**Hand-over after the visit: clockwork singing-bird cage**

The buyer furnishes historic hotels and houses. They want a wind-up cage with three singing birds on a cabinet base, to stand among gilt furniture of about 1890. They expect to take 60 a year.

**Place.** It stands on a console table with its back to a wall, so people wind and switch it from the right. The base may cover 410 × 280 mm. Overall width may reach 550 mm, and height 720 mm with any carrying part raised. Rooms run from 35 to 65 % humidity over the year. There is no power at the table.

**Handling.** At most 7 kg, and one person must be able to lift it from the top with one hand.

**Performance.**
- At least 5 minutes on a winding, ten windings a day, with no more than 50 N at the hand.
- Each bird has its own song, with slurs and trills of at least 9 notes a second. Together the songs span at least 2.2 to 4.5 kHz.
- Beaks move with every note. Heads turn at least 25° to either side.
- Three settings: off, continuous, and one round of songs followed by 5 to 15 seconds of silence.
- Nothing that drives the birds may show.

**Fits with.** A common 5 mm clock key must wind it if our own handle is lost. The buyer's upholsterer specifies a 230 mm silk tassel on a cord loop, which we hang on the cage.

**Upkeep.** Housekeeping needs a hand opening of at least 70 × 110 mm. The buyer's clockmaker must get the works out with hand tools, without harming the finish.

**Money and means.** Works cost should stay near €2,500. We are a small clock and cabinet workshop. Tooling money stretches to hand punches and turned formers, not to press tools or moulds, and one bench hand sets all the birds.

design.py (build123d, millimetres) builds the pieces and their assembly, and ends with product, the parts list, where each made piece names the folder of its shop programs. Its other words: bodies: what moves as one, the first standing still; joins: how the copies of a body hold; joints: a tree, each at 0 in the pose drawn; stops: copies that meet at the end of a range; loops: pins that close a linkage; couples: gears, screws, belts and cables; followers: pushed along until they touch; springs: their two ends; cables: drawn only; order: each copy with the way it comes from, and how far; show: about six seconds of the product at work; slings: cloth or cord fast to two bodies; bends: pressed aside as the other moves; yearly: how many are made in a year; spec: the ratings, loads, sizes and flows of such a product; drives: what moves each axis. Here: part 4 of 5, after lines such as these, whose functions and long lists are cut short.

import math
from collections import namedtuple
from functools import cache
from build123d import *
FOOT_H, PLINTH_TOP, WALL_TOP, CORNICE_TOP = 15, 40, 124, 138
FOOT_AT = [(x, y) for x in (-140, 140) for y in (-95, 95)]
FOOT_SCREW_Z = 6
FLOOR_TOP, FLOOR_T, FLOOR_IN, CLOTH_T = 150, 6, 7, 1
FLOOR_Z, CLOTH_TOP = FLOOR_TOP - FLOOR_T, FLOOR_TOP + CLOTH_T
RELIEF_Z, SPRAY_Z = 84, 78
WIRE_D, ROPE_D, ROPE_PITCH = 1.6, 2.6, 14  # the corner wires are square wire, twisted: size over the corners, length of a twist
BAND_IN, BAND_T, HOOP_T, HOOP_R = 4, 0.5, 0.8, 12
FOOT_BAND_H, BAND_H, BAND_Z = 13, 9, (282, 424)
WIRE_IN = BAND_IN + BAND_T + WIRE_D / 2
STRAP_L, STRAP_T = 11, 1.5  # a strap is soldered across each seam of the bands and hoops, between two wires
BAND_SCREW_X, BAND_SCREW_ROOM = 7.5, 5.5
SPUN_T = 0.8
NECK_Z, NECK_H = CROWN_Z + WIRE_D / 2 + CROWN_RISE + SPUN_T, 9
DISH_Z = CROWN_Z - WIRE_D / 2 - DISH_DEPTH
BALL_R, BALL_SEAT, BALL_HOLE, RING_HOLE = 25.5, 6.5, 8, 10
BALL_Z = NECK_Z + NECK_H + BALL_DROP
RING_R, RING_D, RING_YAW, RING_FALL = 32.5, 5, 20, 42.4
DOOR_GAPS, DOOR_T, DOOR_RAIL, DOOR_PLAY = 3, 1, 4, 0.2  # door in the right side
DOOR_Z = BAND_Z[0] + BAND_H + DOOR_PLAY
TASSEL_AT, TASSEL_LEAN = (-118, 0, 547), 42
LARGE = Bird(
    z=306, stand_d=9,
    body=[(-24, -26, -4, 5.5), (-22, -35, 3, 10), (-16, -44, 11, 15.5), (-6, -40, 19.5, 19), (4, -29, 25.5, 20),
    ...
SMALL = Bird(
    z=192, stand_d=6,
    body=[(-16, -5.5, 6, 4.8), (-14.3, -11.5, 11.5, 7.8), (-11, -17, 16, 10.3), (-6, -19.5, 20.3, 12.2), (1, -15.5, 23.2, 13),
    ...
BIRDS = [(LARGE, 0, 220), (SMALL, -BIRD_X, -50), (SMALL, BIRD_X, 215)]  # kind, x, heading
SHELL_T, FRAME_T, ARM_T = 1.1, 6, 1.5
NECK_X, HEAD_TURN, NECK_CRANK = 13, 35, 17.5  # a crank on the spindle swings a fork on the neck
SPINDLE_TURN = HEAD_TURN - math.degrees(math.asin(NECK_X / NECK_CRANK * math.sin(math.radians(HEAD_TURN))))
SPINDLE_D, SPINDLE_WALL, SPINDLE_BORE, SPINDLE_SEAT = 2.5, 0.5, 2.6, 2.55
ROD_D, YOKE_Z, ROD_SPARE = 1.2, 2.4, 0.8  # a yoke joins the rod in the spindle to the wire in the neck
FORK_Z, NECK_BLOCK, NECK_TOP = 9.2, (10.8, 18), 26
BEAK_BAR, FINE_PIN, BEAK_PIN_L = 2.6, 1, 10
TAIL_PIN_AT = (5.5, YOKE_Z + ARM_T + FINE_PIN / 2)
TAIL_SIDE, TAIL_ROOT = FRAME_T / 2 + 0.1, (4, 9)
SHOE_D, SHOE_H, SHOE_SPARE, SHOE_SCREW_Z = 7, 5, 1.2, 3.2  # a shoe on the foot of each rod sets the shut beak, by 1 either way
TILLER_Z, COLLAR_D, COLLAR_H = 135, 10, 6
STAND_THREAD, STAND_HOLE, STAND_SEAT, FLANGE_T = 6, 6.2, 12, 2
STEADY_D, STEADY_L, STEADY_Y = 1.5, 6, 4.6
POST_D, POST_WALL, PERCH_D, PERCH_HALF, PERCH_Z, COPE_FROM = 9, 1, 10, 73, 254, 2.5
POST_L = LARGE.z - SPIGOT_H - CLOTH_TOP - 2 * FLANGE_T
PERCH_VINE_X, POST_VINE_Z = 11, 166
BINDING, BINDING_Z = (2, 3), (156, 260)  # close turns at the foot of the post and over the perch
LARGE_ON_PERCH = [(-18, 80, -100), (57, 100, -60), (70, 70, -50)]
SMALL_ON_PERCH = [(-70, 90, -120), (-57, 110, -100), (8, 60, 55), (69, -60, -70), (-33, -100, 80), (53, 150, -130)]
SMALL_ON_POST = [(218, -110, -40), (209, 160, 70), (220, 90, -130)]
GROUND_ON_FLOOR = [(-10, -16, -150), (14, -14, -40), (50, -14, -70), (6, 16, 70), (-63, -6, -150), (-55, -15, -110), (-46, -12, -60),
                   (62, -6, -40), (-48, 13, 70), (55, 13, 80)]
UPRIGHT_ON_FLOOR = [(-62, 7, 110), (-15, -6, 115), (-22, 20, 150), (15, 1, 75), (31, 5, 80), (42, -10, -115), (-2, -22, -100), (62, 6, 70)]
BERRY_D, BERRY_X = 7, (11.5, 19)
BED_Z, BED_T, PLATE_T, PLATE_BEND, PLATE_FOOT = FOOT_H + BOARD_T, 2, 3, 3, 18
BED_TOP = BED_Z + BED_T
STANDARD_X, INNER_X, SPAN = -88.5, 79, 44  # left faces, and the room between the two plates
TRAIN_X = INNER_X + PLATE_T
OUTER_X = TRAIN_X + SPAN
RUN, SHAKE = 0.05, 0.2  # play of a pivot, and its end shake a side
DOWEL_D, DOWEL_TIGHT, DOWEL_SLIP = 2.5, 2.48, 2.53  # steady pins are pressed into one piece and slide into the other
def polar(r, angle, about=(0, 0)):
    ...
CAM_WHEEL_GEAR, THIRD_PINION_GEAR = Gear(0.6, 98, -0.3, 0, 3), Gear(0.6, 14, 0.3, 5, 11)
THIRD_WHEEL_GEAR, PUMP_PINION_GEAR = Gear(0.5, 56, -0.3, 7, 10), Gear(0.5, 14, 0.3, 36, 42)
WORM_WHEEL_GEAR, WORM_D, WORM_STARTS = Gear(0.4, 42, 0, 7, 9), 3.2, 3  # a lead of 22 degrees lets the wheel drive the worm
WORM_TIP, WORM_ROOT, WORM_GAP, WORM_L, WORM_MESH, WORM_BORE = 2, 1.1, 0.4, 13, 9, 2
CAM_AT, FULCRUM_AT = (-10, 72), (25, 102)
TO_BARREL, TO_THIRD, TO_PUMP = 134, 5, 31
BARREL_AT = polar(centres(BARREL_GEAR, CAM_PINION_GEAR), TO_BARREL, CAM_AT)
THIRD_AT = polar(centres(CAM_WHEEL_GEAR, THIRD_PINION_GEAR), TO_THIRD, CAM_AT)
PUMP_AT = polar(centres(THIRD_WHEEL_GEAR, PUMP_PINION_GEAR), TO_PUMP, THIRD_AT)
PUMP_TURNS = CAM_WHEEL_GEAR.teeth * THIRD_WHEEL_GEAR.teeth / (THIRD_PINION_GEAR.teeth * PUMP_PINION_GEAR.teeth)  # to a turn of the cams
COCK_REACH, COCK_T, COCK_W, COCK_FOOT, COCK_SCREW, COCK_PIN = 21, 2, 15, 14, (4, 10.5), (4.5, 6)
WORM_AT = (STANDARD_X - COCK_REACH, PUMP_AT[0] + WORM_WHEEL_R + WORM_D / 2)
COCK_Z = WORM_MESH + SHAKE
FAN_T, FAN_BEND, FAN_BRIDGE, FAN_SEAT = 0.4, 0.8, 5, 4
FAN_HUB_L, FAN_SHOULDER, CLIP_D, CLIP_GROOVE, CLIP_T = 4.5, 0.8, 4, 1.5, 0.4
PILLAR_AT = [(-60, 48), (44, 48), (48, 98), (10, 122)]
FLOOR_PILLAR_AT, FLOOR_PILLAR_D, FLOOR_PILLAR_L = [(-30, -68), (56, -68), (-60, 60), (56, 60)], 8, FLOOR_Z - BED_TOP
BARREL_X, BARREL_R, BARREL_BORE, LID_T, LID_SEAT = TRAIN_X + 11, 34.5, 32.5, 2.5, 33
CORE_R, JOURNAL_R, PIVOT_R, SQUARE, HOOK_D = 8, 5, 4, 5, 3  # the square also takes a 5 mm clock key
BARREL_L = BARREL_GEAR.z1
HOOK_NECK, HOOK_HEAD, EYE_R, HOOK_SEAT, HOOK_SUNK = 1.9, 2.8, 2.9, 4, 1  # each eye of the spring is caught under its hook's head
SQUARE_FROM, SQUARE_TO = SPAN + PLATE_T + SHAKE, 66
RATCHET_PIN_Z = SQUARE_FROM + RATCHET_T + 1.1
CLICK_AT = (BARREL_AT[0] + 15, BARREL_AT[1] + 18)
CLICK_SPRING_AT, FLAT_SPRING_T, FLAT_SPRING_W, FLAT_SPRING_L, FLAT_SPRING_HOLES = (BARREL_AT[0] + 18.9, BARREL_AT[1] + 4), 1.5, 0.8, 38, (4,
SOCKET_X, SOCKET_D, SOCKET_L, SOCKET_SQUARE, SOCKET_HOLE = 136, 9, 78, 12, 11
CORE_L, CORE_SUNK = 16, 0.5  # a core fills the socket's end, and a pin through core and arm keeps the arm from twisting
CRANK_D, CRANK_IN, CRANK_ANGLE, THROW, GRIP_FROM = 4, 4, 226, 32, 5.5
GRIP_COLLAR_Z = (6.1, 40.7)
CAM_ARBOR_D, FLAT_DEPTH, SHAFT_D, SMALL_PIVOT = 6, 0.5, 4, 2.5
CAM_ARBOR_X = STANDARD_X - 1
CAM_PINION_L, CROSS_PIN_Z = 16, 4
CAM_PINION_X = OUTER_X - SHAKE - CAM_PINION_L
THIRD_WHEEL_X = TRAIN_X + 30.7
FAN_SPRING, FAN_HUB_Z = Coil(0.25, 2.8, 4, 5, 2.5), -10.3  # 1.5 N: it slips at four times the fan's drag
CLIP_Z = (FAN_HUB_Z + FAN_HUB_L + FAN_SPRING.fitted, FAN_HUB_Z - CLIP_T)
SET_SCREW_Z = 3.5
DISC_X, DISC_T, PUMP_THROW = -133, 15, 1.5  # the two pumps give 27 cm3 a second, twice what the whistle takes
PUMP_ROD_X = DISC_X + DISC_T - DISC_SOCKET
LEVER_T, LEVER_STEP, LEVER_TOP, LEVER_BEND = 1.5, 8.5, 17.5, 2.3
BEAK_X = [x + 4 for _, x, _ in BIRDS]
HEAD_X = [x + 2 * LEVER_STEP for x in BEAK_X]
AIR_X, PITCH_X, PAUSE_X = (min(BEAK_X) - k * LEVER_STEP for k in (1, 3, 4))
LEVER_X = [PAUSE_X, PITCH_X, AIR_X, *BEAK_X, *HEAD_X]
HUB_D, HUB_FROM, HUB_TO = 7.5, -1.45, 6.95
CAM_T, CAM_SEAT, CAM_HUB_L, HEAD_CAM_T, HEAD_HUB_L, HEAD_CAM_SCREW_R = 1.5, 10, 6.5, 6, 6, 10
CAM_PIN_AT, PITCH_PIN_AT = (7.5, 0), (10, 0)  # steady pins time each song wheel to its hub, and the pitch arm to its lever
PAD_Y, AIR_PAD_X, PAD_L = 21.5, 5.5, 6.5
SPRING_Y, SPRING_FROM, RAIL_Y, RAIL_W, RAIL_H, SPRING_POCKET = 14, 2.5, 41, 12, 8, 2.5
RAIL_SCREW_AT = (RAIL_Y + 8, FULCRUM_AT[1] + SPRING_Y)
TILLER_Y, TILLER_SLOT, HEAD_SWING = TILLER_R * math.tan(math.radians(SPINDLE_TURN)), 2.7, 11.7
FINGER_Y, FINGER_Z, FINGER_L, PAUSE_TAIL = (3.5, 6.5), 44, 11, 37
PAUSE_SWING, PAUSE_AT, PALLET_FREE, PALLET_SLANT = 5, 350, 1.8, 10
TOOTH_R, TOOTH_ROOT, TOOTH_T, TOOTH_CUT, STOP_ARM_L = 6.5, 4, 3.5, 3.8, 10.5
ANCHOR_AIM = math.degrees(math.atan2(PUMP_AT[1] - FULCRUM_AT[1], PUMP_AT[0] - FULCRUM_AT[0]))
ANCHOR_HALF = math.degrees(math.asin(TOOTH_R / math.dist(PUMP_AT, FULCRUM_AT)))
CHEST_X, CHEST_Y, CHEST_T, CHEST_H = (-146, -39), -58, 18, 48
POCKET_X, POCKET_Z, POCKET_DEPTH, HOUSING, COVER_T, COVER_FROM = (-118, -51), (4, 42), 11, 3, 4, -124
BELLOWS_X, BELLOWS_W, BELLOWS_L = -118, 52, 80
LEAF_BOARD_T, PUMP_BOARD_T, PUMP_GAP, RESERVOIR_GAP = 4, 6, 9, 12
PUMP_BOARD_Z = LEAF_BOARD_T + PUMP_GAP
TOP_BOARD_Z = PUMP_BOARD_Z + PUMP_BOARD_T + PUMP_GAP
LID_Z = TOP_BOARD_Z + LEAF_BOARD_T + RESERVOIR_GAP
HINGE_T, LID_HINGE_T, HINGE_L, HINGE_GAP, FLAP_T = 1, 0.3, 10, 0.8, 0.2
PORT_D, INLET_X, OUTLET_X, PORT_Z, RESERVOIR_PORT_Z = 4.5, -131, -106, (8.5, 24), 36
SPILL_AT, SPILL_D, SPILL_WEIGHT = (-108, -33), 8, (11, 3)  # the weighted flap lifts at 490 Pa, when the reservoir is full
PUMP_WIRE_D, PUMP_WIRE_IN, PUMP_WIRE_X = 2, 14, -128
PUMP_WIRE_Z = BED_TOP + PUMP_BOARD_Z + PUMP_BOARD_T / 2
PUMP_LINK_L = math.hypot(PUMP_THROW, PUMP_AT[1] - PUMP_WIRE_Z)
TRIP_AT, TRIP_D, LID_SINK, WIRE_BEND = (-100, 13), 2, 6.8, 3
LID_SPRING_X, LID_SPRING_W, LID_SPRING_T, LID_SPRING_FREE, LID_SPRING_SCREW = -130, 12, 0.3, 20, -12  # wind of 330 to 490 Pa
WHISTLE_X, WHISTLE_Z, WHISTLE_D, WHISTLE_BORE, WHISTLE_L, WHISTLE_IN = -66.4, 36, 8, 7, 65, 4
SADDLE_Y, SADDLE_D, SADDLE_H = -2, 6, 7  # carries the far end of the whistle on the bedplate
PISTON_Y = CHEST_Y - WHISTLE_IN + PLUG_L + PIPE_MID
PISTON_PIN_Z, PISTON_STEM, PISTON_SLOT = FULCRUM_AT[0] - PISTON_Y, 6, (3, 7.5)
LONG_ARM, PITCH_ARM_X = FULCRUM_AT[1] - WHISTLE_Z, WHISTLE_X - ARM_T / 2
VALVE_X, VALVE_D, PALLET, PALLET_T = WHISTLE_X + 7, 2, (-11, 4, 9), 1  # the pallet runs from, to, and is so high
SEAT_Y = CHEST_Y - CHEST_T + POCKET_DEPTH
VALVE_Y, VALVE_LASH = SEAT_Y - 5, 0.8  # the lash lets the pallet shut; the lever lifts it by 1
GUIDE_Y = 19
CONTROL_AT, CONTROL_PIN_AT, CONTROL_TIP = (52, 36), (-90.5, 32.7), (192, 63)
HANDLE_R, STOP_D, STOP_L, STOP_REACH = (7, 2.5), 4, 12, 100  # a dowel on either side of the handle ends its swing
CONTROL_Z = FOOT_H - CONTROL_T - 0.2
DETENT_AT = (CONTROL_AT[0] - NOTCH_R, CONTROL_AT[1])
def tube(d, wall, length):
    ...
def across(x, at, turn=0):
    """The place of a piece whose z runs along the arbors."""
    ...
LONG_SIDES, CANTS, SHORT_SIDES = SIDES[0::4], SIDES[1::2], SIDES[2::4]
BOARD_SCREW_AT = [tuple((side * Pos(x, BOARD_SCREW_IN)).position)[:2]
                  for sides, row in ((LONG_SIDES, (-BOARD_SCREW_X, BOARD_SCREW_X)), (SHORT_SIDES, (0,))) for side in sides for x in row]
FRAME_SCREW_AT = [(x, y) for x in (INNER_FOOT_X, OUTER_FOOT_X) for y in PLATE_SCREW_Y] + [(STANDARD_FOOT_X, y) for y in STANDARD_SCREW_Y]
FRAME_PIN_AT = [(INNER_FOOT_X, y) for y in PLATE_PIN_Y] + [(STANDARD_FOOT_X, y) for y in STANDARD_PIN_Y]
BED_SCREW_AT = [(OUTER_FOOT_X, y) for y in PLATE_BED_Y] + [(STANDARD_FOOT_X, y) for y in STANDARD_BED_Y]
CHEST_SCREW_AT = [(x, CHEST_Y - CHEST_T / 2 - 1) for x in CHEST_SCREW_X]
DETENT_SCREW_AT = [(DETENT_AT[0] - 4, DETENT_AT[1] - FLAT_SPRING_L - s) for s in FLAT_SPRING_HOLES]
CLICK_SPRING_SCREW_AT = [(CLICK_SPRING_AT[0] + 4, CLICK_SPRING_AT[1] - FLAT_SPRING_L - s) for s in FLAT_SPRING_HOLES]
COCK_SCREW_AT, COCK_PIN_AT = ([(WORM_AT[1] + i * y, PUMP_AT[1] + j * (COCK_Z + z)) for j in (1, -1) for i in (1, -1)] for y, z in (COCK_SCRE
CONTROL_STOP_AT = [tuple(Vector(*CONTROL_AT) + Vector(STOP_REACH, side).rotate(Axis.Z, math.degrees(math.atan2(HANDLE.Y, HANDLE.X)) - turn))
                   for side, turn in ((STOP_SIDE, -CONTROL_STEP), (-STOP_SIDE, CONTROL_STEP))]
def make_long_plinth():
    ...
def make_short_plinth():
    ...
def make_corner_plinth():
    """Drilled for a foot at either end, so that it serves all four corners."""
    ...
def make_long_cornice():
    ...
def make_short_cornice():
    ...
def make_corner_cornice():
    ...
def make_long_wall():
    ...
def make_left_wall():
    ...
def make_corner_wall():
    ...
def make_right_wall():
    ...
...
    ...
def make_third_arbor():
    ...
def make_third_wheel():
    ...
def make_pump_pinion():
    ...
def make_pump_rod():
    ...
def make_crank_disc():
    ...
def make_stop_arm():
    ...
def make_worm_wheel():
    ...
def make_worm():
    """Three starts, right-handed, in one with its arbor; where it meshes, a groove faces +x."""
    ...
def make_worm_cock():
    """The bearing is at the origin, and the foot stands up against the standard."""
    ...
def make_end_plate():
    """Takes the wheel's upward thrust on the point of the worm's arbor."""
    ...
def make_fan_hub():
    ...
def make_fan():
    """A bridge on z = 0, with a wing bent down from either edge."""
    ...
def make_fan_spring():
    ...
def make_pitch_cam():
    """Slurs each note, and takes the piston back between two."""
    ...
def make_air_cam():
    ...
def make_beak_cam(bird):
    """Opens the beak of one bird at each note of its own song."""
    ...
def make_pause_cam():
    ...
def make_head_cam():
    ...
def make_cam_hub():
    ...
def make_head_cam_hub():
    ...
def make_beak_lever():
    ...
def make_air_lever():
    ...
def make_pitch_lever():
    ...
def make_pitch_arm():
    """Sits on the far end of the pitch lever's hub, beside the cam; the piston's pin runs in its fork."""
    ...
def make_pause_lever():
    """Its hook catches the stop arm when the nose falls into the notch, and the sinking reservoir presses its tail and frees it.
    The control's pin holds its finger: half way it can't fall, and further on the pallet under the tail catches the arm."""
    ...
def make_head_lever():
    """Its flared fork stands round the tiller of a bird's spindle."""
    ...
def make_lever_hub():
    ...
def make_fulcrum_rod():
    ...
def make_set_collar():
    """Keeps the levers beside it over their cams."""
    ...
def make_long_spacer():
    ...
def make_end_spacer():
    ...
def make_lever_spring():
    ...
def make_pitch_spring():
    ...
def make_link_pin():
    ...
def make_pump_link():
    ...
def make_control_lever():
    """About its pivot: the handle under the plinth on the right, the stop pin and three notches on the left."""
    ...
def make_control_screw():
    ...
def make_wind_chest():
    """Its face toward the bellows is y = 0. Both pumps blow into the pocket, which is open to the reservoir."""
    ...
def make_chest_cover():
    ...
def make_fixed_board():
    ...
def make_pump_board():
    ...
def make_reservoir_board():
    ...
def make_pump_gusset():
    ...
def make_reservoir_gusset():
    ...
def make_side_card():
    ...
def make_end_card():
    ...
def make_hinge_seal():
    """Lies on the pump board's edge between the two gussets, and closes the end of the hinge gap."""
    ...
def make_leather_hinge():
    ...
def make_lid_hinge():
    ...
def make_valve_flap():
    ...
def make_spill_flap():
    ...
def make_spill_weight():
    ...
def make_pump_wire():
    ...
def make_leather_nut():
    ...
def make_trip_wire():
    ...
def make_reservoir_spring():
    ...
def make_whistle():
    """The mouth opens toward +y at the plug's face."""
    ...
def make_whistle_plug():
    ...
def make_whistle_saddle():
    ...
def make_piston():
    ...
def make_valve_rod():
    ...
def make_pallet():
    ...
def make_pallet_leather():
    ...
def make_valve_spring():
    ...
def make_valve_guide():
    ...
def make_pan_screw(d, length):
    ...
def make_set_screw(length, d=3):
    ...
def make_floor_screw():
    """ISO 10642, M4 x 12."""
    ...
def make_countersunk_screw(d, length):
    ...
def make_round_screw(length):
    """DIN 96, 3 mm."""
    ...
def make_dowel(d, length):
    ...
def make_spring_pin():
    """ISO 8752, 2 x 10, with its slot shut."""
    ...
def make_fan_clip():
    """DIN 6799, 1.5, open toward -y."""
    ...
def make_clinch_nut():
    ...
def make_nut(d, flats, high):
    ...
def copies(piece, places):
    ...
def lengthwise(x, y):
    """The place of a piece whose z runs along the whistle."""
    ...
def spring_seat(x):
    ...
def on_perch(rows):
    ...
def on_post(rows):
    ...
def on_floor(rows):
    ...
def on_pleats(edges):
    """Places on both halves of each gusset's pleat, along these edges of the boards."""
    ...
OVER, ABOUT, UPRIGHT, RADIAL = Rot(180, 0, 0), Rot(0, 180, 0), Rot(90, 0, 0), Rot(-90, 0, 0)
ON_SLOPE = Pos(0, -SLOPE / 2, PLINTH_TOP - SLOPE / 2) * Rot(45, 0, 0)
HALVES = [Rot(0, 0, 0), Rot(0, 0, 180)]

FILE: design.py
BAND_SEAMS = [side * Pos(SIDE_PITCH / 2, BAND_IN + BAND_T + STRAP_T, z) * UPRIGHT
              for z in (*BAND_Z, CORNICE_TOP + (FOOT_BAND_H - BAND_H) / 2) for side in SHORT_SIDES]
HOOP_SEAMS = [side * Pos(FRONT_PITCH / 2, WIRE_IN + WIRE_D / 2, z) * UPRIGHT for z in BAND_Z for side in LONG_SIDES]
BALL = Pos(0, 0, BALL_Z) * Rot(0, 0, RING_YAW)
PILLAR_SCREWS = [*(across(OUTER_X + PLATE_T, at) for at in PILLAR_AT), *(across(INNER_X, at) * ABOUT for at in PILLAR_AT),
                 *(Pos(*at, BED_Z) * OVER for at in FLOOR_PILLAR_AT)]
CRANK = across(SOCKET_X + SOCKET_L - CRANK_IN, BARREL_AT, CRANK_ANGLE)
ARBOR = across(TRAIN_X, BARREL_AT, CRANK_ANGLE)
DRUM = across(BARREL_X, BARREL_AT, BARREL_ANGLE)
CAM_WHEEL_X = TRAIN_X + SHAKE + CAM_HUB_L
CAM_HUBS = [*(across(x + CAM_T, CAM_AT) for x in LEVER_X[:6]), across(CAM_WHEEL_X, CAM_AT) * ABOUT]
HEAD_CAMS = [across(x + (LEVER_T - HEAD_CAM_T) / 2, CAM_AT) for x in HEAD_X]
THIRD_WHEEL_PLACE = across(THIRD_WHEEL_X, THIRD_AT, meshed(0, PUMP_PINION_GEAR, TO_PUMP + 180, THIRD_WHEEL_GEAR) % (360 / THIRD_WHEEL_GEAR.teeth))
PUMP_PINION_PLACE = across(TRAIN_X + SHAKE, PUMP_AT)
WORM_WHEEL_PLACE = across(WORM_AT[0] - (WORM_WHEEL_GEAR.z0 + WORM_WHEEL_GEAR.z1) / 2, PUMP_AT)
DISC_PLACE = across(DISC_X + DISC_T, PUMP_AT) * ABOUT
STOP_ARM_PLACE = across(PAUSE_X + (LEVER_T - TOOTH_T) / 2 + STOP_ARM_L, PUMP_AT, (ANCHOR_AIM - ANCHOR_HALF - PUMP_TURNS * PAUSE_AT) % 360) * ABOUT
ON_PUMP_ROD = [PUMP_PINION_PLACE, WORM_WHEEL_PLACE, DISC_PLACE, STOP_ARM_PLACE]
GOVERNOR = Pos(*WORM_AT, PUMP_AT[1] - WORM_MESH)

SET_COLLARS = [across(x + LEVER_STEP + HUB_FROM, FULCRUM_AT) for x in (*BEAK_X, PITCH_X)]
ON_SHAFT = Pos(0, SHAFT_D / 2 + 3, SET_SCREW_Z) * RADIAL
CRANK_PIN_AT, PUMP_LINK_X = (PUMP_AT[0] + PUMP_THROW, PUMP_AT[1]), DISC_X - ARM_T - 0.1
CHEST, BELLOWS = Pos(0, CHEST_Y, BED_TOP), Pos(BELLOWS_X, CHEST_Y, BED_TOP)
KINDS = [bird for bird, _, _ in BIRDS]
STANDS = [Pos(x, 0, bird.z) * Rot(0, 0, heading) for bird, x, heading in BIRDS]
CRANKS = [stand * Rot(0, 0, SPINDLE_TURN) for stand in STANDS]
HEADS = [stand * Pos(NECK_X, 0) * Rot(0, 0, HEAD_TURN) for stand in STANDS]
TAILS = [stand * tail_place(bird) for stand, bird in zip(STANDS, KINDS)]
BEAKS = [place * Pos(beak_pivot(bird)) * RADIAL for place, bird in zip(HEADS, KINDS)]
TILLERS = [Pos(x, 0, TILLER_Z) * Rot(0, 0, SPINDLE_TURN) for _, x, _ in BIRDS]
SHOES = [Pos(x, 0, FULCRUM_AT[1] + PAD_Y) for _, x, _ in BIRDS]
LINK_PINS = [*(place * Pos(0, FRAME_T / 2) * RADIAL for place in TAILS), across(DISC_X, CRANK_PIN_AT) * ABOUT]
ARM_SIDE = Pos(0, TAIL_SIDE + ARM_T) * UPRIGHT
PERCH_ARMS = [half * Pos(0, 0, PERCH_Z) * Rot(0, 90, 0) for half in HALVES]

if __name__ == "__main__":
    assembly = Compound(children=[
        *copies(make_long_plinth(), [side * Pos(0, 0, FOOT_H) for side in LONG_SIDES]),  # Long plinth
        *copies(make_short_plinth(), [side * Pos(0, 0, FOOT_H) for side in SHORT_SIDES]),  # Short plinth
        *copies(make_corner_plinth(), [side * Pos(0, 0, FOOT_H) for side in CANTS]),  # Corner plinth
        *copies(make_long_wall(), [side * Pos(0, 0, PLINTH_TOP) for side in LONG_SIDES]),  # Long wall
        SHORT_SIDES[0] * Pos(0, 0, PLINTH_TOP) * make_right_wall(),  # Right wall-1
        SHORT_SIDES[1] * Pos(0, 0, PLINTH_TOP) * make_left_wall(),  # Left wall-1
        *copies(make_corner_wall(), [side * Pos(0, 0, PLINTH_TOP) for side in CANTS]),  # Corner wall
        *copies(make_long_cornice(), [side * Pos(0, 0, WALL_TOP) for side in LONG_SIDES]),  # Long cornice
        *copies(make_short_cornice(), [side * Pos(0, 0, WALL_TOP) for side in SHORT_SIDES]),  # Short cornice
        *copies(make_corner_cornice(), [side * Pos(0, 0, WALL_TOP) for side in CANTS]),  # Corner cornice
        *copies(make_long_frieze(), [side * ON_SLOPE for side in LONG_SIDES]),  # Long frieze
        *copies(make_short_frieze(), [side * ON_SLOPE for side in SHORT_SIDES]),  # Short frieze
        *copies(make_corner_frieze(), [side * ON_SLOPE for side in CANTS]),  # Corner frieze
        LONG_SIDES[0] * Pos(0, 0, RELIEF_Z) * UPRIGHT * make_garland(),  # Garland-1
        *copies(make_side_spray(), [side * Pos(0, 0, SPRAY_Z) * UPRIGHT for side in SHORT_SIDES]),  # Side spray
        *copies(make_rosette(), [side * Pos(0, 0, RELIEF_Z) * UPRIGHT for side in CANTS]),  # Rosette
        Pos(0, 0, FOOT_H) * make_bottom_board(),  # Bottom board-1
        *copies(make_countersunk_screw(3, 16), [Pos(*at, FOOT_H) * OVER for at in BOARD_SCREW_AT]),  # Board screw
        *copies(make_foot(), [Pos(*at) for at in FOOT_AT]),  # Foot
        *copies(make_countersunk_screw(3.5, 25), [Pos(*at, FOOT_SCREW_Z) * OVER for at in FOOT_AT]),  # Foot screw
        *copies(make_cage_cleat(), [side * Pos(BAND_SCREW_X, 0, WALL_TOP) for side in LONG_SIDES]),  # Cage cleat
        Pos(0, 0, FLOOR_Z) * make_floor(),  # Floor-1
        *copies(make_floor_pillar(), [Pos(*at, BED_TOP) for at in FLOOR_PILLAR_AT]),  # Floor pillar
        *copies(make_floor_screw(), [Pos(*at, FLOOR_TOP) for at in FLOOR_PILLAR_AT]),  # Floor screw
        Pos(0, 0, FLOOR_TOP) * make_floor_cloth(),  # Floor cloth-1

        *copies(make_cage_wire(0), wire_places(0)),  # Cage wire A
        *copies(make_cage_wire(1), wire_places(1)),  # Cage wire B
        *copies(make_cage_wire(2), wire_places(2)),  # Cage wire C
        *copies(make_cage_wire(3), wire_places(3)),  # Cage wire D
        *copies(make_cage_wire(4), wire_places(4)),  # Cage wire E
        *copies(make_cage_wire(5), wire_places(5)),  # Cage wire F
        *copies(make_cage_wire(6), wire_places(6)),  # Cage wire G
        *copies(make_cage_wire(7), wire_places(7)),  # Cage wire H
        *copies(make_cage_wire(8), wire_places(8)),  # Cage wire I
        *copies(make_cage_wire(10), wire_places(10)),  # Cage wire K
        *copies(make_cage_wire(11), wire_places(11)),  # Cage wire L
        *copies(make_cage_wire(13), wire_places(13)),  # Cage wire N
        *copies(make_cage_wire(14), wire_places(14)),  # Cage wire O
        *copies(make_cage_wire(15), wire_places(15)),  # Cage wire P
        *copies(make_cage_wire(16), wire_places(16)),  # Cage wire Q
        *copies(make_cage_wire(17), wire_places(17)),  # Cage wire R
        *copies(make_rope_wire(9), wire_places(9)),  # Rope wire J
        *copies(make_rope_wire(12), wire_places(12)),  # Rope wire M
        *copies(make_dome_wire(15), wire_places(15, True, BAND_Z[1])),  # Dome wire P
        *copies(make_dome_wire(16), wire_places(16, True, BAND_Z[1])),  # Dome wire Q
        *copies(make_dome_wire(17), wire_places(17, True, BAND_Z[1])),  # Dome wire R
        *copies(make_sill_wire(), [Pos(DOOR_AT[0], k * SIDE_PITCH, CORNICE_TOP) for k in range(1 - DOOR_GAPS, DOOR_GAPS)]),  # Sill wire
        *copies(make_foot_band(), [Pos(0, 0, CORNICE_TOP) * half for half in HALVES]),  # Foot band
        *copies(make_band(), [Pos(0, 0, z) * half for z in BAND_Z for half in HALVES]),  # Band
        *copies(make_hoop(), [Pos(0, 0, z) * half for z in BAND_Z for half in HALVES]),  # Hoop
        *copies(make_seam_strap(), BAND_SEAMS + HOOP_SEAMS),  # Seam strap
        *copies(make_round_screw(12), [side * Pos(BAND_SCREW_X, BAND_IN, CORNICE_TOP + FOOT_BAND_H / 2) * UPRIGHT for side in LONG_SIDES]),  # Band screw
        Pos(0, 0, NECK_Z - SPUN_T) * OVER * make_crown_disc(),  # Crown disc-1
        Pos(0, 0, DISH_Z) * make_crown_dish(),  # Crown dish-1
        Pos(0, 0, NECK_Z) * make_finial_neck(),  # Finial neck-1
        Pos(0, 0, DISH_Z - SPUN_T) * OVER * make_pendant_nut(),  # Pendant nut-1
        BALL * make_lower_ball(),  # Lower ball-1
        BALL * OVER * make_upper_ball(),  # Upper ball-1
        BALL * Rot(-RING_FALL, 0, 0) * Pos(0, math.sqrt(RING_R**2 - (BALL_R - SPUN_T / 2) ** 2)) * make_ring(),  # Ring-1
        across(DOOR_AT[0] + WIRE_D / 2, (DOOR_AT[1], DOOR_Z)) * make_door_frame(),  # Door frame-1
        Pos(*DOOR_AT, DOOR_Z) * make_door_knuckle(),  # Door knuckle-1
        *copies(make_door_bar(), [Pos(DOOR_AT[0], k * SIDE_PITCH, DOOR_Z + 1) for k in range(1 - DOOR_GAPS, DOOR_GAPS)]),  # Door bar
        across(DOOR_AT[0] + WIRE_D / 2 + DOOR_T, KNOB_AT) * make_door_knob(),  # Door knob-1
        across(DOOR_AT[0] - 1, KNOB_AT) * make_door_washer(),  # Door washer-1
        across(DOOR_AT[0] - WIRE_D / 2 - RUN - 1, KNOB_AT) * make_door_button(),  # Door button-1
        Pos(TASSEL_AT) * make_tassel(),  # Tassel-1

        Pos(0, 0, CLOTH_TOP) * make_post_foot(),  # Post foot-1
        Pos(0, 0, CLOTH_TOP + FLANGE_T) * make_post(),  # Post-1
        Pos(0, 0, CLOTH_TOP + FLANGE_T + POST_L) * make_post_cap(),  # Post cap-1
        *copies(make_perch_arm(), PERCH_ARMS),  # Perch arm
        *copies(make_stand(), [Pos(x, 0, CLOTH_TOP) for _, x, _ in BIRDS[1:]]),  # Stand
        *copies(make_dowel(STEADY_D, STEADY_L), [Pos(x, STEADY_Y, CLOTH_TOP + 1) * OVER for _, x, _ in BIRDS]),  # Steady pin
        *copies(tube(12, 2.8, 1.6), [Pos(x, 0, FLOOR_Z) * OVER for _, x, _ in BIRDS]),  # Stand washer
        *copies(make_nut(6, 10, 3), [Pos(x, 0, FLOOR_Z - 1.6) * OVER for _, x, _ in BIRDS]),  # Stand nut
        *copies(make_perch_vine(), [arm * Pos(0, 0, PERCH_VINE_X) * Rot(0, 0, 120) for arm in PERCH_ARMS]),  # Perch vine
        Pos(0, 0, POST_VINE_Z) * make_post_vine(),  # Post vine-1
        *copies(make_post_binding(), [Pos(0, 0, z) for z in BINDING_Z]),  # Post binding
        *copies(make_large_ivy(), on_perch(LARGE_ON_PERCH)),  # Large ivy
        *copies(make_small_ivy(), on_perch(SMALL_ON_PERCH) + on_post(SMALL_ON_POST)),  # Small ivy
        *copies(make_ground_ivy(), on_floor(GROUND_ON_FLOOR)),  # Ground ivy
        *copies(make_upright_ivy(), on_floor(UPRIGHT_ON_FLOOR)),  # Upright ivy
        *copies(make_bead(BERRY_D), [Pos(x, 0, PERCH_Z - (PERCH_D + BERRY_D) / 2) for x in BERRY_X]),  # Berry
        STANDS[0] * make_large_frame(),  # Large frame-1
        STANDS[0] * make_large_left_shell(),  # Large left shell-1
        STANDS[0] * make_large_right_shell(),  # Large right shell-1
        STANDS[0] * make_large_left_plumage(),  # Large left plumage-1
        STANDS[0] * make_large_right_plumage(),  # Large right plumage-1
        HEADS[0] * make_large_head(),  # Large head-1
        HEADS[0] * make_large_left_hood(),  # Large left hood-1
        HEADS[0] * make_large_right_hood(),  # Large right hood-1
        HEADS[0] * make_large_beak(),  # Large beak-1
        TAILS[0] * make_large_tail(),  # Large tail-1
        STANDS[0] * ARM_SIDE * make_large_tail_arm(),  # Large tail arm-1
        TILLERS[0] * Pos(0, 0, -COLLAR_H / 2) * make_large_spindle(),  # Large spindle-1
        SHOES[0] * Pos(0, 0, SHOE_SPARE) * make_large_rod(),  # Large rod-1
        HEADS[0] * Pos(0, 0, YOKE_Z) * make_large_beak_wire(),  # Large beak wire-1
        *copies(make_bead(LARGE.eye_d), [HEADS[0] * eye for eye in eye_places(LARGE)]),  # Large eye
        *copies(make_small_frame(), STANDS[1:]),  # Small frame
        STANDS[1] * make_small_left_shell(),  # Black left shell-1
        STANDS[1] * make_small_right_shell(),  # Black right shell-1
        STANDS[2] * make_small_left_shell(),  # Buff left shell-1
        STANDS[2] * make_small_right_shell(),  # Buff right shell-1
        STANDS[1] * make_small_left_plumage(),  # Black left plumage-1
        STANDS[1] * make_small_right_plumage(),  # Black right plumage-1
        STANDS[2] * make_small_left_plumage(),  # Buff left plumage-1
        STANDS[2] * make_small_right_plumage(),  # Buff right plumage-1
        *copies(make_small_head(), HEADS[1:]),  # Small head
        *copies(make_small_left_hood(), HEADS[1:]),  # Small left hood
        *copies(make_small_right_hood(), HEADS[1:]),  # Small right hood
        *copies(make_small_beak(), HEADS[1:]),  # Small beak
        *copies(make_small_tail(), TAILS[1:]),  # Small tail
        *copies(make_small_tail_arm(), [stand * ARM_SIDE for stand in STANDS[1:]]),  # Small tail arm
        *copies(make_small_spindle(), [tiller * Pos(0, 0, -COLLAR_H / 2) for tiller in TILLERS[1:]]),  # Small spindle
        *copies(make_small_rod(), [shoe * Pos(0, 0, SHOE_SPARE) for shoe in SHOES[1:]]),  # Small rod
        *copies(make_rod_shoe(), SHOES),  # Rod shoe
        *copies(make_set_screw(3, 2), [shoe * Pos(0, -ROD_D / 2 - 3, SHOE_SCREW_Z) * UPRIGHT for shoe in SHOES]),  # Shoe screw
        *copies(make_small_beak_wire(), [place * Pos(0, 0, YOKE_Z) for place in HEADS[1:]]),  # Small beak wire
        *copies(make_bead(SMALL.eye_d), [place * eye for place in HEADS[1:] for eye in eye_places(SMALL)]),  # Small eye
        *copies(make_neck_crank(), CRANKS),  # Neck crank
        *copies(make_dowel(1.5, 12), [crank * Pos(NECK_CRANK, 0) for crank in CRANKS]),  # Neck pin
        *copies(make_rod_yoke(), [stand * Pos(0, 0, YOKE_Z) for stand in STANDS]),  # Rod yoke
        *copies(make_neck_fork(), [place * Pos(0, 0, FORK_Z) for place in HEADS]),  # Neck fork
        *copies(make_neck(), [place * Pos(0, 0, FORK_Z) for place in HEADS]),  # Neck
        *copies(make_dowel(FINE_PIN, BEAK_PIN_L), [place * Pos(0, 0, -BEAK_PIN_L / 2) for place in BEAKS]),  # Beak pin
        *copies(make_dowel(FINE_PIN, 6), [stand * ARM_SIDE * Pos(*TAIL_PIN_AT) for stand in STANDS]),  # Tail pin
        *copies(make_link_pin(), LINK_PINS),  # Link pin
        *copies(make_tiller_collar(), TILLERS),  # Tiller collar
        *copies(make_dowel(2, 24), [tiller * Pos(2, 0) * Rot(0, 90, 0) for tiller in TILLERS]),  # Tiller
        *copies(make_set_screw(4), [tiller * RADIAL * Pos(0, 0, SPINDLE_D / 2 + 4) for tiller in TILLERS]),  # Tiller screw

        Pos(0, 0, BED_Z) * make_bedplate(),  # Bedplate-1
        *copies(tube(9, 2.35, 0.8), [Pos(*at, FOOT_H) * OVER for at in BED_SCREW_AT]),  # Bed washer
        *copies(make_pan_screw(4, 16), [Pos(*at, FOOT_H - 0.8) * OVER for at in BED_SCREW_AT]),  # Bed screw
        *copies(make_dowel(DOWEL_D, 6), [Pos(*at, BED_Z) for at in FRAME_PIN_AT]),  # Frame pin
        across(INNER_X, (0, 0)) * make_inner_plate(),  # Inner plate-1
        across(OUTER_X, (0, 0)) * make_outer_plate(),  # Outer plate-1
        across(STANDARD_X, (0, 0)) * make_standard(),  # Standard-1
        *copies(make_pan_screw(3, 5), [Pos(*at, BED_Z) * OVER for at in (*FRAME_SCREW_AT, (WHISTLE_X, SADDLE_Y))]),  # Frame screw
        *copies(make_pillar(), [across(TRAIN_X, at) for at in PILLAR_AT]),  # Pillar
        *copies(make_pan_screw(4, 10), PILLAR_SCREWS),  # Pillar screw
        DRUM * make_barrel(),  # Barrel-1
        DRUM * make_barrel_lid(),  # Barrel lid-1
        DRUM * Pos(0, math.sqrt(BARREL_BORE**2 - HOOK_NECK**2), BARREL_L / 2) * RADIAL * make_barrel_hook(),  # Barrel hook-1
        ARBOR * make_winding_arbor(),  # Winding arbor-1
        ARBOR * Pos(0, CORE_R, HOOK_Z) * RADIAL * make_arbor_hook(),  # Arbor hook-1
        ARBOR * Pos(0, 0, HOOK_Z) * make_mainspring(),  # Mainspring-1
        ARBOR * Pos(0, 0, SQUARE_FROM) * make_ratchet(),  # Ratchet-1
        ARBOR * Pos(0, -5, RATCHET_PIN_Z) * RADIAL * make_spring_pin(),  # Cross pin-1
        across(TRAIN_X + SQUARE_FROM, CLICK_AT) * make_click(),  # Click-1
        across(OUTER_X + PLATE_T, CLICK_AT) * make_click_pin(),  # Click pin-1
        across(OUTER_X + PLATE_T, CLICK_SPRING_AT) * make_flat_spring(),  # Click spring-1
        *copies(make_pan_screw(3, 5), [across(OUTER_X + PLATE_T + FLAT_SPRING_T, at) for at in CLICK_SPRING_SCREW_AT]),  # Blade screw
        across(SOCKET_X, BARREL_AT, CRANK_ANGLE) * make_crank_socket(),  # Crank socket-1
        CRANK * Pos(0, 0, CRANK_IN - CORE_SUNK - CORE_L) * make_socket_core(),  # Socket core-1
        CRANK * make_crank_arm(),  # Crank arm-1
        CRANK * Pos(THROW, 0, GRIP_FROM) * make_crank_grip(),  # Crank grip-1
        *copies(make_grip_collar(), [CRANK * Pos(THROW, 0, z) for z in GRIP_COLLAR_Z]),  # Grip collar
        across(CAM_ARBOR_X, CAM_AT) * make_cam_arbor(),  # Cam arbor-1
        across(CAM_PINION_X, CAM_AT) * make_cam_pinion(),  # Cam pinion-1
        across(CAM_PINION_X + CROSS_PIN_Z, CAM_AT) * Pos(0, -5) * RADIAL * make_spring_pin(),  # Cross pin-2
        CRANK * Pos(0, 0, CRANK_IN - CORE_SUNK) * OVER * make_spring_pin(),  # Cross pin-3
        CAM_HUBS[-1] * Pos(0, 0, -CAM_WHEEL_GEAR.z1) * make_cam_wheel(),  # Cam wheel-1
        across(TRAIN_X + SHAKE, THIRD_AT, meshed(0, CAM_WHEEL_GEAR, TO_THIRD, THIRD_PINION_GEAR)) * make_third_arbor(),  # Third arbor-1
        THIRD_WHEEL_PLACE * make_third_wheel(),  # Third wheel-1
        PUMP_PINION_PLACE * make_pump_pinion(),  # Pump pinion-1
        across(PUMP_ROD_X, PUMP_AT) * make_pump_rod(),  # Pump rod-1
        DISC_PLACE * make_crank_disc(),  # Crank disc-1
        WORM_WHEEL_PLACE * make_worm_wheel(),  # Worm wheel-1
        STOP_ARM_PLACE * make_stop_arm(),  # Stop arm-1
        *copies(make_set_screw(3), [place * ON_SHAFT for place in (THIRD_WHEEL_PLACE, *ON_PUMP_ROD)]),  # Train screw
        GOVERNOR * Rot(0, 0, -90) * make_worm(),  # Worm-1
        Pos(*WORM_AT, PUMP_AT[1] + COCK_Z + COCK_T) * make_end_plate(),  # End plate-1
        GOVERNOR * Pos(0, 0, FAN_HUB_Z) * make_fan_hub(),  # Fan hub-1
        GOVERNOR * Pos(0, 0, FAN_HUB_Z + FAN_SHOULDER - FAN_T) * make_fan(),  # Fan-1
        GOVERNOR * Pos(0, 0, FAN_HUB_Z + FAN_HUB_L) * make_fan_spring(),  # Fan spring-1
        *copies(make_fan_clip(), [GOVERNOR * Pos(0, 0, z) for z in CLIP_Z]),  # Fan clip
        *copies(make_worm_cock(), [Pos(*WORM_AT, PUMP_AT[1] + COCK_Z), Pos(*WORM_AT, PUMP_AT[1] - COCK_Z) * OVER]),  # Worm cock
        *copies(make_pan_screw(3, 5), [across(STANDARD_X - COCK_T, at) * ABOUT for at in COCK_SCREW_AT]),  # Cock screw
        *copies(make_dowel(DOWEL_D, 6), [across(STANDARD_X - COCK_T, at) for at in COCK_PIN_AT]),  # Cock pin
        across(PAUSE_X, CAM_AT) * make_pause_cam(),  # Pause cam-1
        across(PITCH_X, CAM_AT) * make_pitch_cam(),  # Pitch cam-1
        across(AIR_X, CAM_AT) * make_air_cam(),  # Air cam-1
        across(BEAK_X[0], CAM_AT) * make_beak_cam(0),  # Middle beak cam-1
        across(BEAK_X[1], CAM_AT) * make_beak_cam(1),  # Left beak cam-1
        across(BEAK_X[2], CAM_AT) * make_beak_cam(2),  # Right beak cam-1
        *copies(make_cam_hub(), CAM_HUBS),  # Cam hub
        *copies(make_dowel(DOWEL_D, 8), [hub * Pos(*CAM_PIN_AT, -CAM_T) for hub in CAM_HUBS]),  # Cam pin
        *copies(make_set_screw(8), [hub * Pos(0, CAM_ARBOR_D / 2 - FLAT_DEPTH + 8, CAM_HUB_L / 2) * RADIAL for hub in CAM_HUBS]),  # Hub screw
        *copies(make_head_cam(), [place * Rot(0, 0, 120 * k) for k, place in enumerate(HEAD_CAMS)]),  # Head cam
        *copies(make_head_cam_hub(), HEAD_CAMS),  # Head cam hub
        *copies(make_set_screw(10), [place * Pos(0, CAM_ARBOR_D / 2 - FLAT_DEPTH + 10, -HEAD_HUB_L / 2) * RADIAL for place in HEAD_CAMS]),  # Long hub screw
        *copies(make_pan_screw(3, 12), [place * Pos(*polar(HEAD_CAM_SCREW_R, 30 + 120 * k), HEAD_CAM_T) for place in HEAD_CAMS for k in range(3)]),  # Cam screw
        across(STANDARD_X, FULCRUM_AT) * make_fulcrum_rod(),  # Fulcrum rod-1
        across(PAUSE_X, FULCRUM_AT) * make_pause_lever(),  # Pause lever-1
        across(PAUSE_X + LEVER_T, FULCRUM_AT) * Pos(PAUSE_TAIL, 0) * ABOUT * make_dowel(2, 24),  # Trip pin-1
        across(PITCH_X, FULCRUM_AT) * make_pitch_lever(),  # Pitch lever-1
        across(AIR_X, FULCRUM_AT) * make_air_lever(),  # Air lever-1
        *copies(make_beak_lever(), [across(x, FULCRUM_AT) for x in BEAK_X]),  # Beak lever
        *copies(make_head_lever(), [across(x, FULCRUM_AT) for x in HEAD_X]),  # Head lever
        *copies(make_lever_hub(), [across(x, FULCRUM_AT) for x in LEVER_X]),  # Lever hub
        *copies(make_set_collar(), SET_COLLARS),  # Set collar
        *copies(make_set_screw(3), [place * ON_SHAFT for place in SET_COLLARS]),  # Collar screw
        *copies(make_long_spacer(), [across(x + LEVER_STEP + HUB_FROM, FULCRUM_AT) for x in HEAD_X[:2]]),  # Long spacer
        across(RAIL_X + RUN, FULCRUM_AT) * make_end_spacer(),  # End spacer-1
        across(RAIL_X, (RAIL_Y, RAIL_SCREW_AT[1])) * make_rail(),  # Rail-1
        *copies(make_pan_screw(3, 10), [across(TRAIN_X, RAIL_SCREW_AT), across(STANDARD_X, RAIL_SCREW_AT) * ABOUT]),  # Rail screw
        *copies(make_lever_spring(), [spring_seat(x) for x in LEVER_X if x != PITCH_X]),  # Lever spring
        spring_seat(PITCH_X) * make_pitch_spring(),  # Pitch spring-1

        CHEST * make_wind_chest(),  # Wind chest-1
        CHEST * Pos(0, -CHEST_T) * UPRIGHT * make_chest_cover(),  # Chest cover-1
        *copies(make_round_screw(12), [*(Pos(*at, BED_Z) * OVER for at in CHEST_SCREW_AT), CHEST * Pos(LID_SPRING_X, LID_SPRING_SCREW, CHEST_H + LID_SPRING_T)]),  # Chest screw
        *copies(make_fixed_board(), [BELLOWS, BELLOWS * Pos(0, 0, TOP_BOARD_Z)]),  # Fixed board
        BELLOWS * Pos(0, 0, PUMP_BOARD_Z) * make_pump_board(),  # Pump board-1
        BELLOWS * Pos(0, 0, LID_Z) * make_reservoir_board(),  # Reservoir board-1

        *copies(make_pump_gusset(), [BELLOWS * Pos(0, 0, z) for z in (LEAF_BOARD_T, PUMP_BOARD_Z + PUMP_BOARD_T)]),  # Pump gusset
        *copies(make_hinge_seal(), [BELLOWS * across(x, (0, PUMP_BOARD_Z)) for x in (-BELLOWS_W / 2 - FLAP_T, BELLOWS_W / 2)]),  # Hinge seal
        BELLOWS * Pos(0, 0, LID_Z - RESERVOIR_GAP) * make_reservoir_gusset(),  # Reservoir gusset-1
        *copies(make_side_card(), on_pleats([Pos(s * BELLOWS_W / 2, BELLOWS_L / 2) * Rot(0, 0, -90 * s) for s in (1, -1)])),  # Side card
        *copies(make_end_card(), on_pleats([Pos(0, BELLOWS_L)])),  # End card
        BELLOWS * Pos(0, -HOUSING, PUMP_BOARD_Z + PUMP_BOARD_T) * make_leather_hinge(),  # Leather hinge-1
        BELLOWS * Pos(0, (HINGE_GAP - HINGE_L) / 2, CHEST_H) * make_lid_hinge(),  # Lid hinge-1
        *copies(make_valve_flap(), [Pos(x, y, BED_TOP + z) * UPRIGHT for x, y in ((INLET_X, CHEST_Y + FLAP_T), (OUTLET_X, SEAT_Y)) for z in PORT_Z]),  # Valve flap
        Pos(*SPILL_AT, BED_TOP + CHEST_H) * Rot(0, 0, 90) * make_spill_flap(),  # Spill flap-1
        Pos(*SPILL_AT, BED_TOP + CHEST_H + FLAP_T) * make_spill_weight(),  # Spill weight-1
        Pos(PUMP_WIRE_X, CHEST_Y + BELLOWS_L, PUMP_WIRE_Z) * make_pump_wire(),  # Pump wire-1
        across(PUMP_LINK_X, CRANK_PIN_AT, -90 - math.degrees(math.asin(PUMP_THROW / PUMP_LINK_L))) * make_pump_link(),  # Pump link-1
        across(PUMP_LINK_X - 2.2, (PUMP_AT[0], PUMP_WIRE_Z)) * make_leather_nut(),  # Leather nut-1
        Pos(*TRIP_AT, BED_TOP + LID_Z) * make_trip_wire(),  # Trip wire-1
        CHEST * Pos(LID_SPRING_X, 0, CHEST_H) * make_reservoir_spring(),  # Reservoir spring-1
        lengthwise(WHISTLE_X, CHEST_Y - WHISTLE_IN) * make_whistle(),  # Whistle-1
        lengthwise(WHISTLE_X, CHEST_Y - WHISTLE_IN) * make_whistle_plug(),  # Whistle plug-1
        Pos(WHISTLE_X, SADDLE_Y, BED_TOP) * make_whistle_saddle(),  # Whistle saddle-1
        lengthwise(WHISTLE_X, PISTON_Y) * Rot(0, 0, 90) * make_piston(),  # Piston-1
        across(WHISTLE_X - PISTON_STEM / 2, (FULCRUM_AT[0], WHISTLE_Z)) * make_dowel(DOWEL_D, PISTON_STEM),  # Piston pin-1
        across(PITCH_ARM_X, FULCRUM_AT) * make_pitch_arm(),  # Pitch arm-1
        across(PITCH_X - 0.5, FULCRUM_AT) * Pos(*PITCH_PIN_AT) * make_dowel(DOWEL_D, 8),  # Pitch pin-1
        lengthwise(VALVE_X, VALVE_Y) * make_valve_rod(),  # Valve rod-1
        Pos(VALVE_X, SEAT_Y - PALLET_T, WHISTLE_Z) * UPRIGHT * make_pallet(),  # Pallet-1
        Pos(VALVE_X, SEAT_Y, WHISTLE_Z) * UPRIGHT * make_pallet_leather(),  # Pallet leather-1
        Pos(VALVE_X, SEAT_Y - 2 * PALLET_T, WHISTLE_Z) * UPRIGHT * make_valve_spring(),  # Valve spring-1
        Pos(VALVE_X, GUIDE_Y, BED_TOP) * make_valve_guide(),  # Valve guide-1
        Pos(*CONTROL_AT, CONTROL_Z) * make_control_lever(),  # Control lever-1
        Pos(*CONTROL_PIN_AT, CONTROL_Z) * make_dowel(2, 35),  # Stop pin-1
        *copies(make_dowel(STOP_D, STOP_L), [Pos(*at, BED_Z) * OVER for at in CONTROL_STOP_AT]),  # Control stop
        Pos(*CONTROL_AT, BED_Z) * OVER * make_control_screw(),  # Control screw-1
        Pos(*CONTROL_AT, BED_TOP) * make_clinch_nut(),  # Control nut-1
        Pos(*DETENT_AT, FOOT_H) * ABOUT * make_flat_spring(),  # Detent spring-1
        *copies(make_round_screw(8), [Pos(*at, FOOT_H - FLAT_SPRING_T) * OVER for at in DETENT_SCREW_AT]),  # Detent screw
    ])


# ---------------------------------------------------------------- Product
def each(name, *numbers):
    """Copies of a piece: the first so many, or those from one number to another."""
    first, last = (1, *numbers)[-2:]
    return [f"{name}-{k}" for k in range(first, last + 1)]


def one(*names):
    return [name if name[-1].isdigit() else f"{name}-1" for name in names]


def made(material, finish, *names, folder=None, **more):
    return {name: {"folder": folder or name.lower().replace(" ", "_"), "material": material, "finish": finish, **more} for name in names}


def bought(what, *names, **more):
    return {name: {"bought": what, **more} for name in names}


def thread(male, d, pitch, at, z0, z1):
    return {"male": male, "d": d, "pitch": pitch, "from": [*at, z0], "to": [*at, z1]}


def brass_screw(length, *names):
    return bought(f"DIN 96 slotted round-head brass wood screw 3x{length}", *names, finish="brass", material="brass C260",
                  threads=[thread(True, 3, -1.35, (0, 0), 0, -length)])


def feathers(what, colour, grams, *names):
    """Milliner's goods, trimmed with scissors as they are glued on."""
    return bought(what, *names, material="fabric", finish=f"{colour} fabric", grams=grams)


def join(how, first, *others):
    return [[*one(other, first), how] for other in others]


def put(way, travel, *names, **more):
    return {"put": [name if name[0] == "@" else one(name)[0] for name in names], **({"from": list(way), "travel": travel} if way else {}), **more}


def group(name, first, *steps):
    return {"group": name, "steps": [put(None, 0, first), *steps]}


def joint(kind, moves, on, at, axis, span=None, **more):
    return {"name": moves, "type": kind, "on": on, "moves": moves, "at": list(at), "axis": list(axis),
            **({"range": list(span)} if span else {}), **more}


def toward(place, way):
    return tuple((place * Pos(way)).position - place.position)


RIGHT, LEFT, BACK, FRONT, ABOVE, BELOW = (1, 0, 0), (-1, 0, 0), (0, 1, 0), (0, -1, 0), (0, 0, 1), (0, 0, -1)
LETTERS = [chr(65 + k) for k in range(QUARTER + 1)]
WIRE_KINDS = {f"{'Rope' if k in CORNER_WIRES else 'Cage'} wire {letter}": len(wire_places(k)) for k, letter in enumerate(LETTERS)}
WIRE_KINDS |= {f"Dome wire {letter}": len(wire_places(k, True)) for k, letter in enumerate(LETTERS) if wire_places(k, True)}
WIRE_FEET = {f"{name}-{n + 1}": place.position for name in WIRE_KINDS
             for n, place in enumerate(wire_places(LETTERS.index(name[-1]), name.startswith("Dome")))}
LATCH_WIRE = f"Cage wire {LETTERS[QUARTER - DOOR_GAPS]}-2"
SILL_WIRES, DOOR_BARS = each("Sill wire", 2 * DOOR_GAPS - 1), each("Door bar", 2 * DOOR_GAPS - 1)
WIRE_FEET |= {wire: Vector(DOOR_AT[0], k * SIDE_PITCH) for k, wire in enumerate(SILL_WIRES, 1 - DOOR_GAPS)}
RINGS = [each("Band", 2), each("Band", 3, 4), each("Foot band", 2), each("Hoop", 2), each("Hoop", 3, 4)]
GUSSETS = [*each("Pump gusset", 2), "Reservoir gusset-1"]
CARDS = {RIGHT: each("Side card", 6), LEFT: each("Side card", 7, 12), BACK: each("End card", 6)}


def wire_joins(wire, foot):
    """A wire is soldered to the crown and to the half of each band and hoop that passes it."""
    band_half = 1 + (foot.Y > math.copysign(SIDE_PITCH / 2, foot.X))
    hoop_half = 1 + (foot.X < -math.copysign(FRONT_PITCH / 2, foot.Y))
    upper = ["Crown disc", f"Band-{band_half + 2}", f"Hoop-{hoop_half + 2}"] * (not wire.startswith("Sill"))
    lower = [f"Foot band-{band_half}", f"Band-{band_half}", f"Hoop-{hoop_half}"] * (not wire.startswith("Dome"))
    return join("solder", wire, *upper, *lower)


def round_the_base(kind):
    return [f"{size} {kind}-{n}" for size, n in zip(["Long", "Corner", "Short", "Corner"] * 2, (1, 1, 1, 2, 2, 3, 2, 4))]


PLINTHS, CORNICES, FRIEZES, WALLS = (round_the_base(kind) for kind in ("plinth", "cornice", "frieze", "wall"))
WALLS[2::4] = one("Right wall", "Left wall")
ORNAMENTS = {0: "Garland-1", 2: "Side spray-1", 6: "Side spray-2", **{2 * k + 1: f"Rosette-{k + 1}" for k in range(4)}}
PERCH_IVY = dict(zip(each("Large ivy", len(LARGE_ON_PERCH)) + each("Small ivy", len(SMALL_ON_PERCH)), on_perch(LARGE_ON_PERCH + SMALL_ON_PERCH)))
POST_IVY = dict(zip(each("Small ivy", len(SMALL_ON_PERCH) + 1, len(SMALL_ON_PERCH + SMALL_ON_POST)), on_post(SMALL_ON_POST)))
FLOOR_IVY = each("Ground ivy", len(GROUND_ON_FLOOR)) + each("Upright ivy", len(UPRIGHT_ON_FLOOR))
WHO = ["middle", "left", "right"]
LEVERS = [*one("Pause lever", "Pitch lever", "Air lever"), *each("Beak lever", 3), *each("Head lever", 3)]
LEVER_BODIES = ["pause lever", "pitch lever", "air lever", *(f"{who} beak lever" for who in WHO), *(f"{who} head lever" for who in WHO)]
CAMS = [*one("Pause cam", "Pitch cam", "Air cam", "Middle beak cam", "Left beak cam", "Right beak cam"), *each("Head cam", 3)]
HUBS, HUB_SCREWS = each("Cam hub", 6) + each("Head cam hub", 3), each("Hub screw", 6) + each("Long hub screw", 3)
LEVER_SPRINGS = [*one("Lever spring", "Pitch spring"), *each("Lever spring", 2, 8)]
LEVER_EXTRAS = {0: one("Trip pin"), 1: one("Pitch arm", "Pitch pin")}
SPACER_AFTER, COLLAR_AFTER = {0: "End spacer-1", 3: "Long spacer-2", 5: "Long spacer-1"}, {2: 4, 6: 1, 7: 2, 8: 3}


def bird_parts(k):
    """Bodies, joins, joints, couples, followers and order of one bird."""
    who, n, stand = WHO[k], k + 1, STANDS[k]
    own = lambda name: f"Small {name}-{k}" if k else f"Large {name}-1"
    eyes = each("Small eye", 2 * k - 1, 2 * k) if k else each("Large eye", 2)
    shells, plumage = ([f"{('Large', 'Black', 'Buff')[k]} {side} {what}-1" for side in ("left", "right")] for what in ("shell", "plumage"))
    hoods = [own("left hood"), own("right hood")]
    post = f"Stand-{k}" if k else "Post cap-1"
    left, right = toward(stand, BACK), toward(stand, FRONT)
    return dict(
        bodies={f"{who} spindle": [own("spindle"), f"Neck crank-{n}", f"Neck pin-{n}", f"Tiller collar-{n}", f"Tiller-{n}", f"Tiller screw-{n}"],
                f"{who} head": [own("head"), f"Neck-{n}", f"Neck fork-{n}", f"Beak pin-{n}", *hoods, *eyes],
                f"{who} rod": [own("rod"), f"Rod yoke-{n}", own("beak wire"), f"Rod shoe-{n}", f"Shoe screw-{n}"],
                f"{who} beak": [own("beak")],
                f"{who} tail": [own("tail arm"), own("tail"), f"Tail pin-{n}"]},
        joins=[*join("solder", post if k else "Post foot", f"Steady pin-{n}"),
               *join("solder", post, own("frame")), *join("solder", f"Neck crank-{n}", f"Neck pin-{n}"),
               *join("press", f"Neck crank-{n}", own("spindle")),
               *join("solder", f"Tiller collar-{n}", f"Tiller-{n}"), *join("solder", f"Neck-{n}", f"Neck fork-{n}"),
               *join("solder", f"Rod yoke-{n}", own("rod"), own("beak wire")), *join("solder", own("tail arm"), f"Tail pin-{n}"),
               *join("press", own("frame"), f"Link pin-{n}"), *join("glue", own("tail arm"), own("tail")),
               *join("glue", own("head"), f"Neck-{n}", f"Beak pin-{n}", *hoods, *eyes), *join("glue", own("frame"), *shells),
               *join("glue", *shells), *join("glue", shells[0], plumage[0]), *join("glue", shells[1], plumage[1])],
        joints=[joint("hinge", f"{who} spindle", "case", stand.position, ABOVE, (-2 * SPINDLE_TURN, 0)),
                joint("hinge", f"{who} head", "case", (HEADS[k] * Pos(0, 0, sum(NECK_BLOCK) / 2)).position, ABOVE, (-2 * HEAD_TURN, 0)),
                joint("slide", f"{who} rod", "case", stand.position, ABOVE, (0, 3 if k == 0 else 1.7)),
                joint("hinge", f"{who} beak", f"{who} head", BEAKS[k].position, toward(BEAKS[k], ABOVE), (0, 26 if k else 25)),
                joint("hinge", f"{who} tail", "case", (TAILS[k] * Pos(0, TAIL_SIDE + ARM_T / 2)).position, right, (0, 7))],
        couples=[{"follows": f"{who} spindle", "drive": f"{who} head lever", "ratio": -2 * SPINDLE_TURN / HEAD_SWING,
                  "between": [f"Tiller-{n}", f"Head lever-{n}"]},
                 {"follows": f"{who} head", "drive": f"{who} spindle", "ratio": HEAD_TURN / SPINDLE_TURN,
                  "between": [f"Neck fork-{n}", f"Neck pin-{n}"]}],
        followers=[{"joint": f"{who} rod", "between": [f"Rod shoe-{n}", f"Beak lever-{n}"], "toward": -1},
                   {"joint": f"{who} beak", "between": [own("beak"), own("beak wire")], "toward": -1},
                   {"joint": f"{who} tail", "between": [f"Tail pin-{n}", f"Rod yoke-{n}"], "toward": -1}],
        order=[group(f"{who} skull", own("head"), put(toward(HEADS[k], RIGHT), 40, own("beak")), put(toward(BEAKS[k], ABOVE), 25, f"Beak pin-{n}"),
                     put(toward(HEADS[k], BACK), 20, hoods[0]), put(toward(HEADS[k], FRONT), 20, hoods[1]),
                     *(put(toward(HEADS[k] * place, ABOVE), 10, eye) for eye, place in zip(eyes, eye_places(KINDS[k])))),
               group(f"{who} tail arm", own("tail arm"), put(left, 10, f"Tail pin-{n}")),
               group(f"{who} tiller", f"Tiller collar-{n}", put(toward(TILLERS[k], RIGHT), 10, f"Tiller-{n}")),
               group(f"{who} neck", f"Neck-{n}", put(BELOW, 10, f"Neck fork-{n}")),
               group(f"{who} neck crank", f"Neck crank-{n}", put(ABOVE, 10, f"Neck pin-{n}")),
               group(f"{who} bird", post if k else "@perch", put(BELOW, 25, f"Steady pin-{n}"), put(ABOVE, 12, own("frame")),
                     put(BELOW, 20, f"@{who} neck"), put(toward(HEADS[k], RIGHT), 25, f"@{who} neck crank"), put(BELOW, 190, own("spindle")),
                     put(right, 15, f"Rod yoke-{n}"), put(BELOW, 200, own("rod")), put(ABOVE, 30, own("beak wire")),
                     put(left, 15, f"@{who} tail arm"), put(left, 10, f"Link pin-{n}"), put(right, 20, own("tail")))],
        dressing=[*(put(way, 25, name) for name, way in zip(shells + plumage, [left, right] * 2)),
                  put(ABOVE, KINDS[k].gape - NECK_BLOCK[1], f"@{who} skull")])


FLOCK = [bird_parts(k) for k in range(3)]


def of_birds(what):
    return [item for bird in FLOCK for item in bird[what]]


def cam_and_lever(k):
    """One cam on its hub and its lever on its own, threaded on from the left."""
    if k > 5:
        cam = [put(RIGHT, 10, CAMS[k]), put(RIGHT, 20, *each("Cam screw", 3 * k - 17, 3 * k - 15))]
    else:
        cam = [put(LEFT, 12, f"Cam pin-{k + 1}"), put(LEFT, 10, CAMS[k])]
    return [group(f"cam {k}", HUBS[k], *cam),
            group(f"lever {k}", f"Lever hub-{k + 1}", put(LEFT, 10, LEVERS[k]),
                  *(put(RIGHT if k else LEFT, 10, name) for name in LEVER_EXTRAS.get(k, [])))]


def threaded_on(k):
    travel = LEVER_X[k] - CAM_ARBOR_X + 15
    steps = [put(FRONT, 8, LEVER_SPRINGS[k]), put(LEFT, travel, f"@lever {k}"), put(LEFT, travel, f"@cam {k}"), put(ABOVE, 15, HUB_SCREWS[k])]
    if LEVER_X[k] == PITCH_X:
        steps += [put(LEFT, 65, "Stop arm"), put(toward(STOP_ARM_PLACE, BACK), 10, "Train screw-5")]
    if k in SPACER_AFTER:
        steps.append(put(LEFT, travel, SPACER_AFTER[k]))
    if k in COLLAR_AFTER:
        steps += [put(LEFT, travel, f"Set collar-{COLLAR_AFTER[k]}"), put(ABOVE, 15, f"Collar screw-{COLLAR_AFTER[k]}")]
    return steps


ORDER = [
    group("drum", "Barrel", put(toward(DRUM, FRONT), 10, "Barrel hook")),
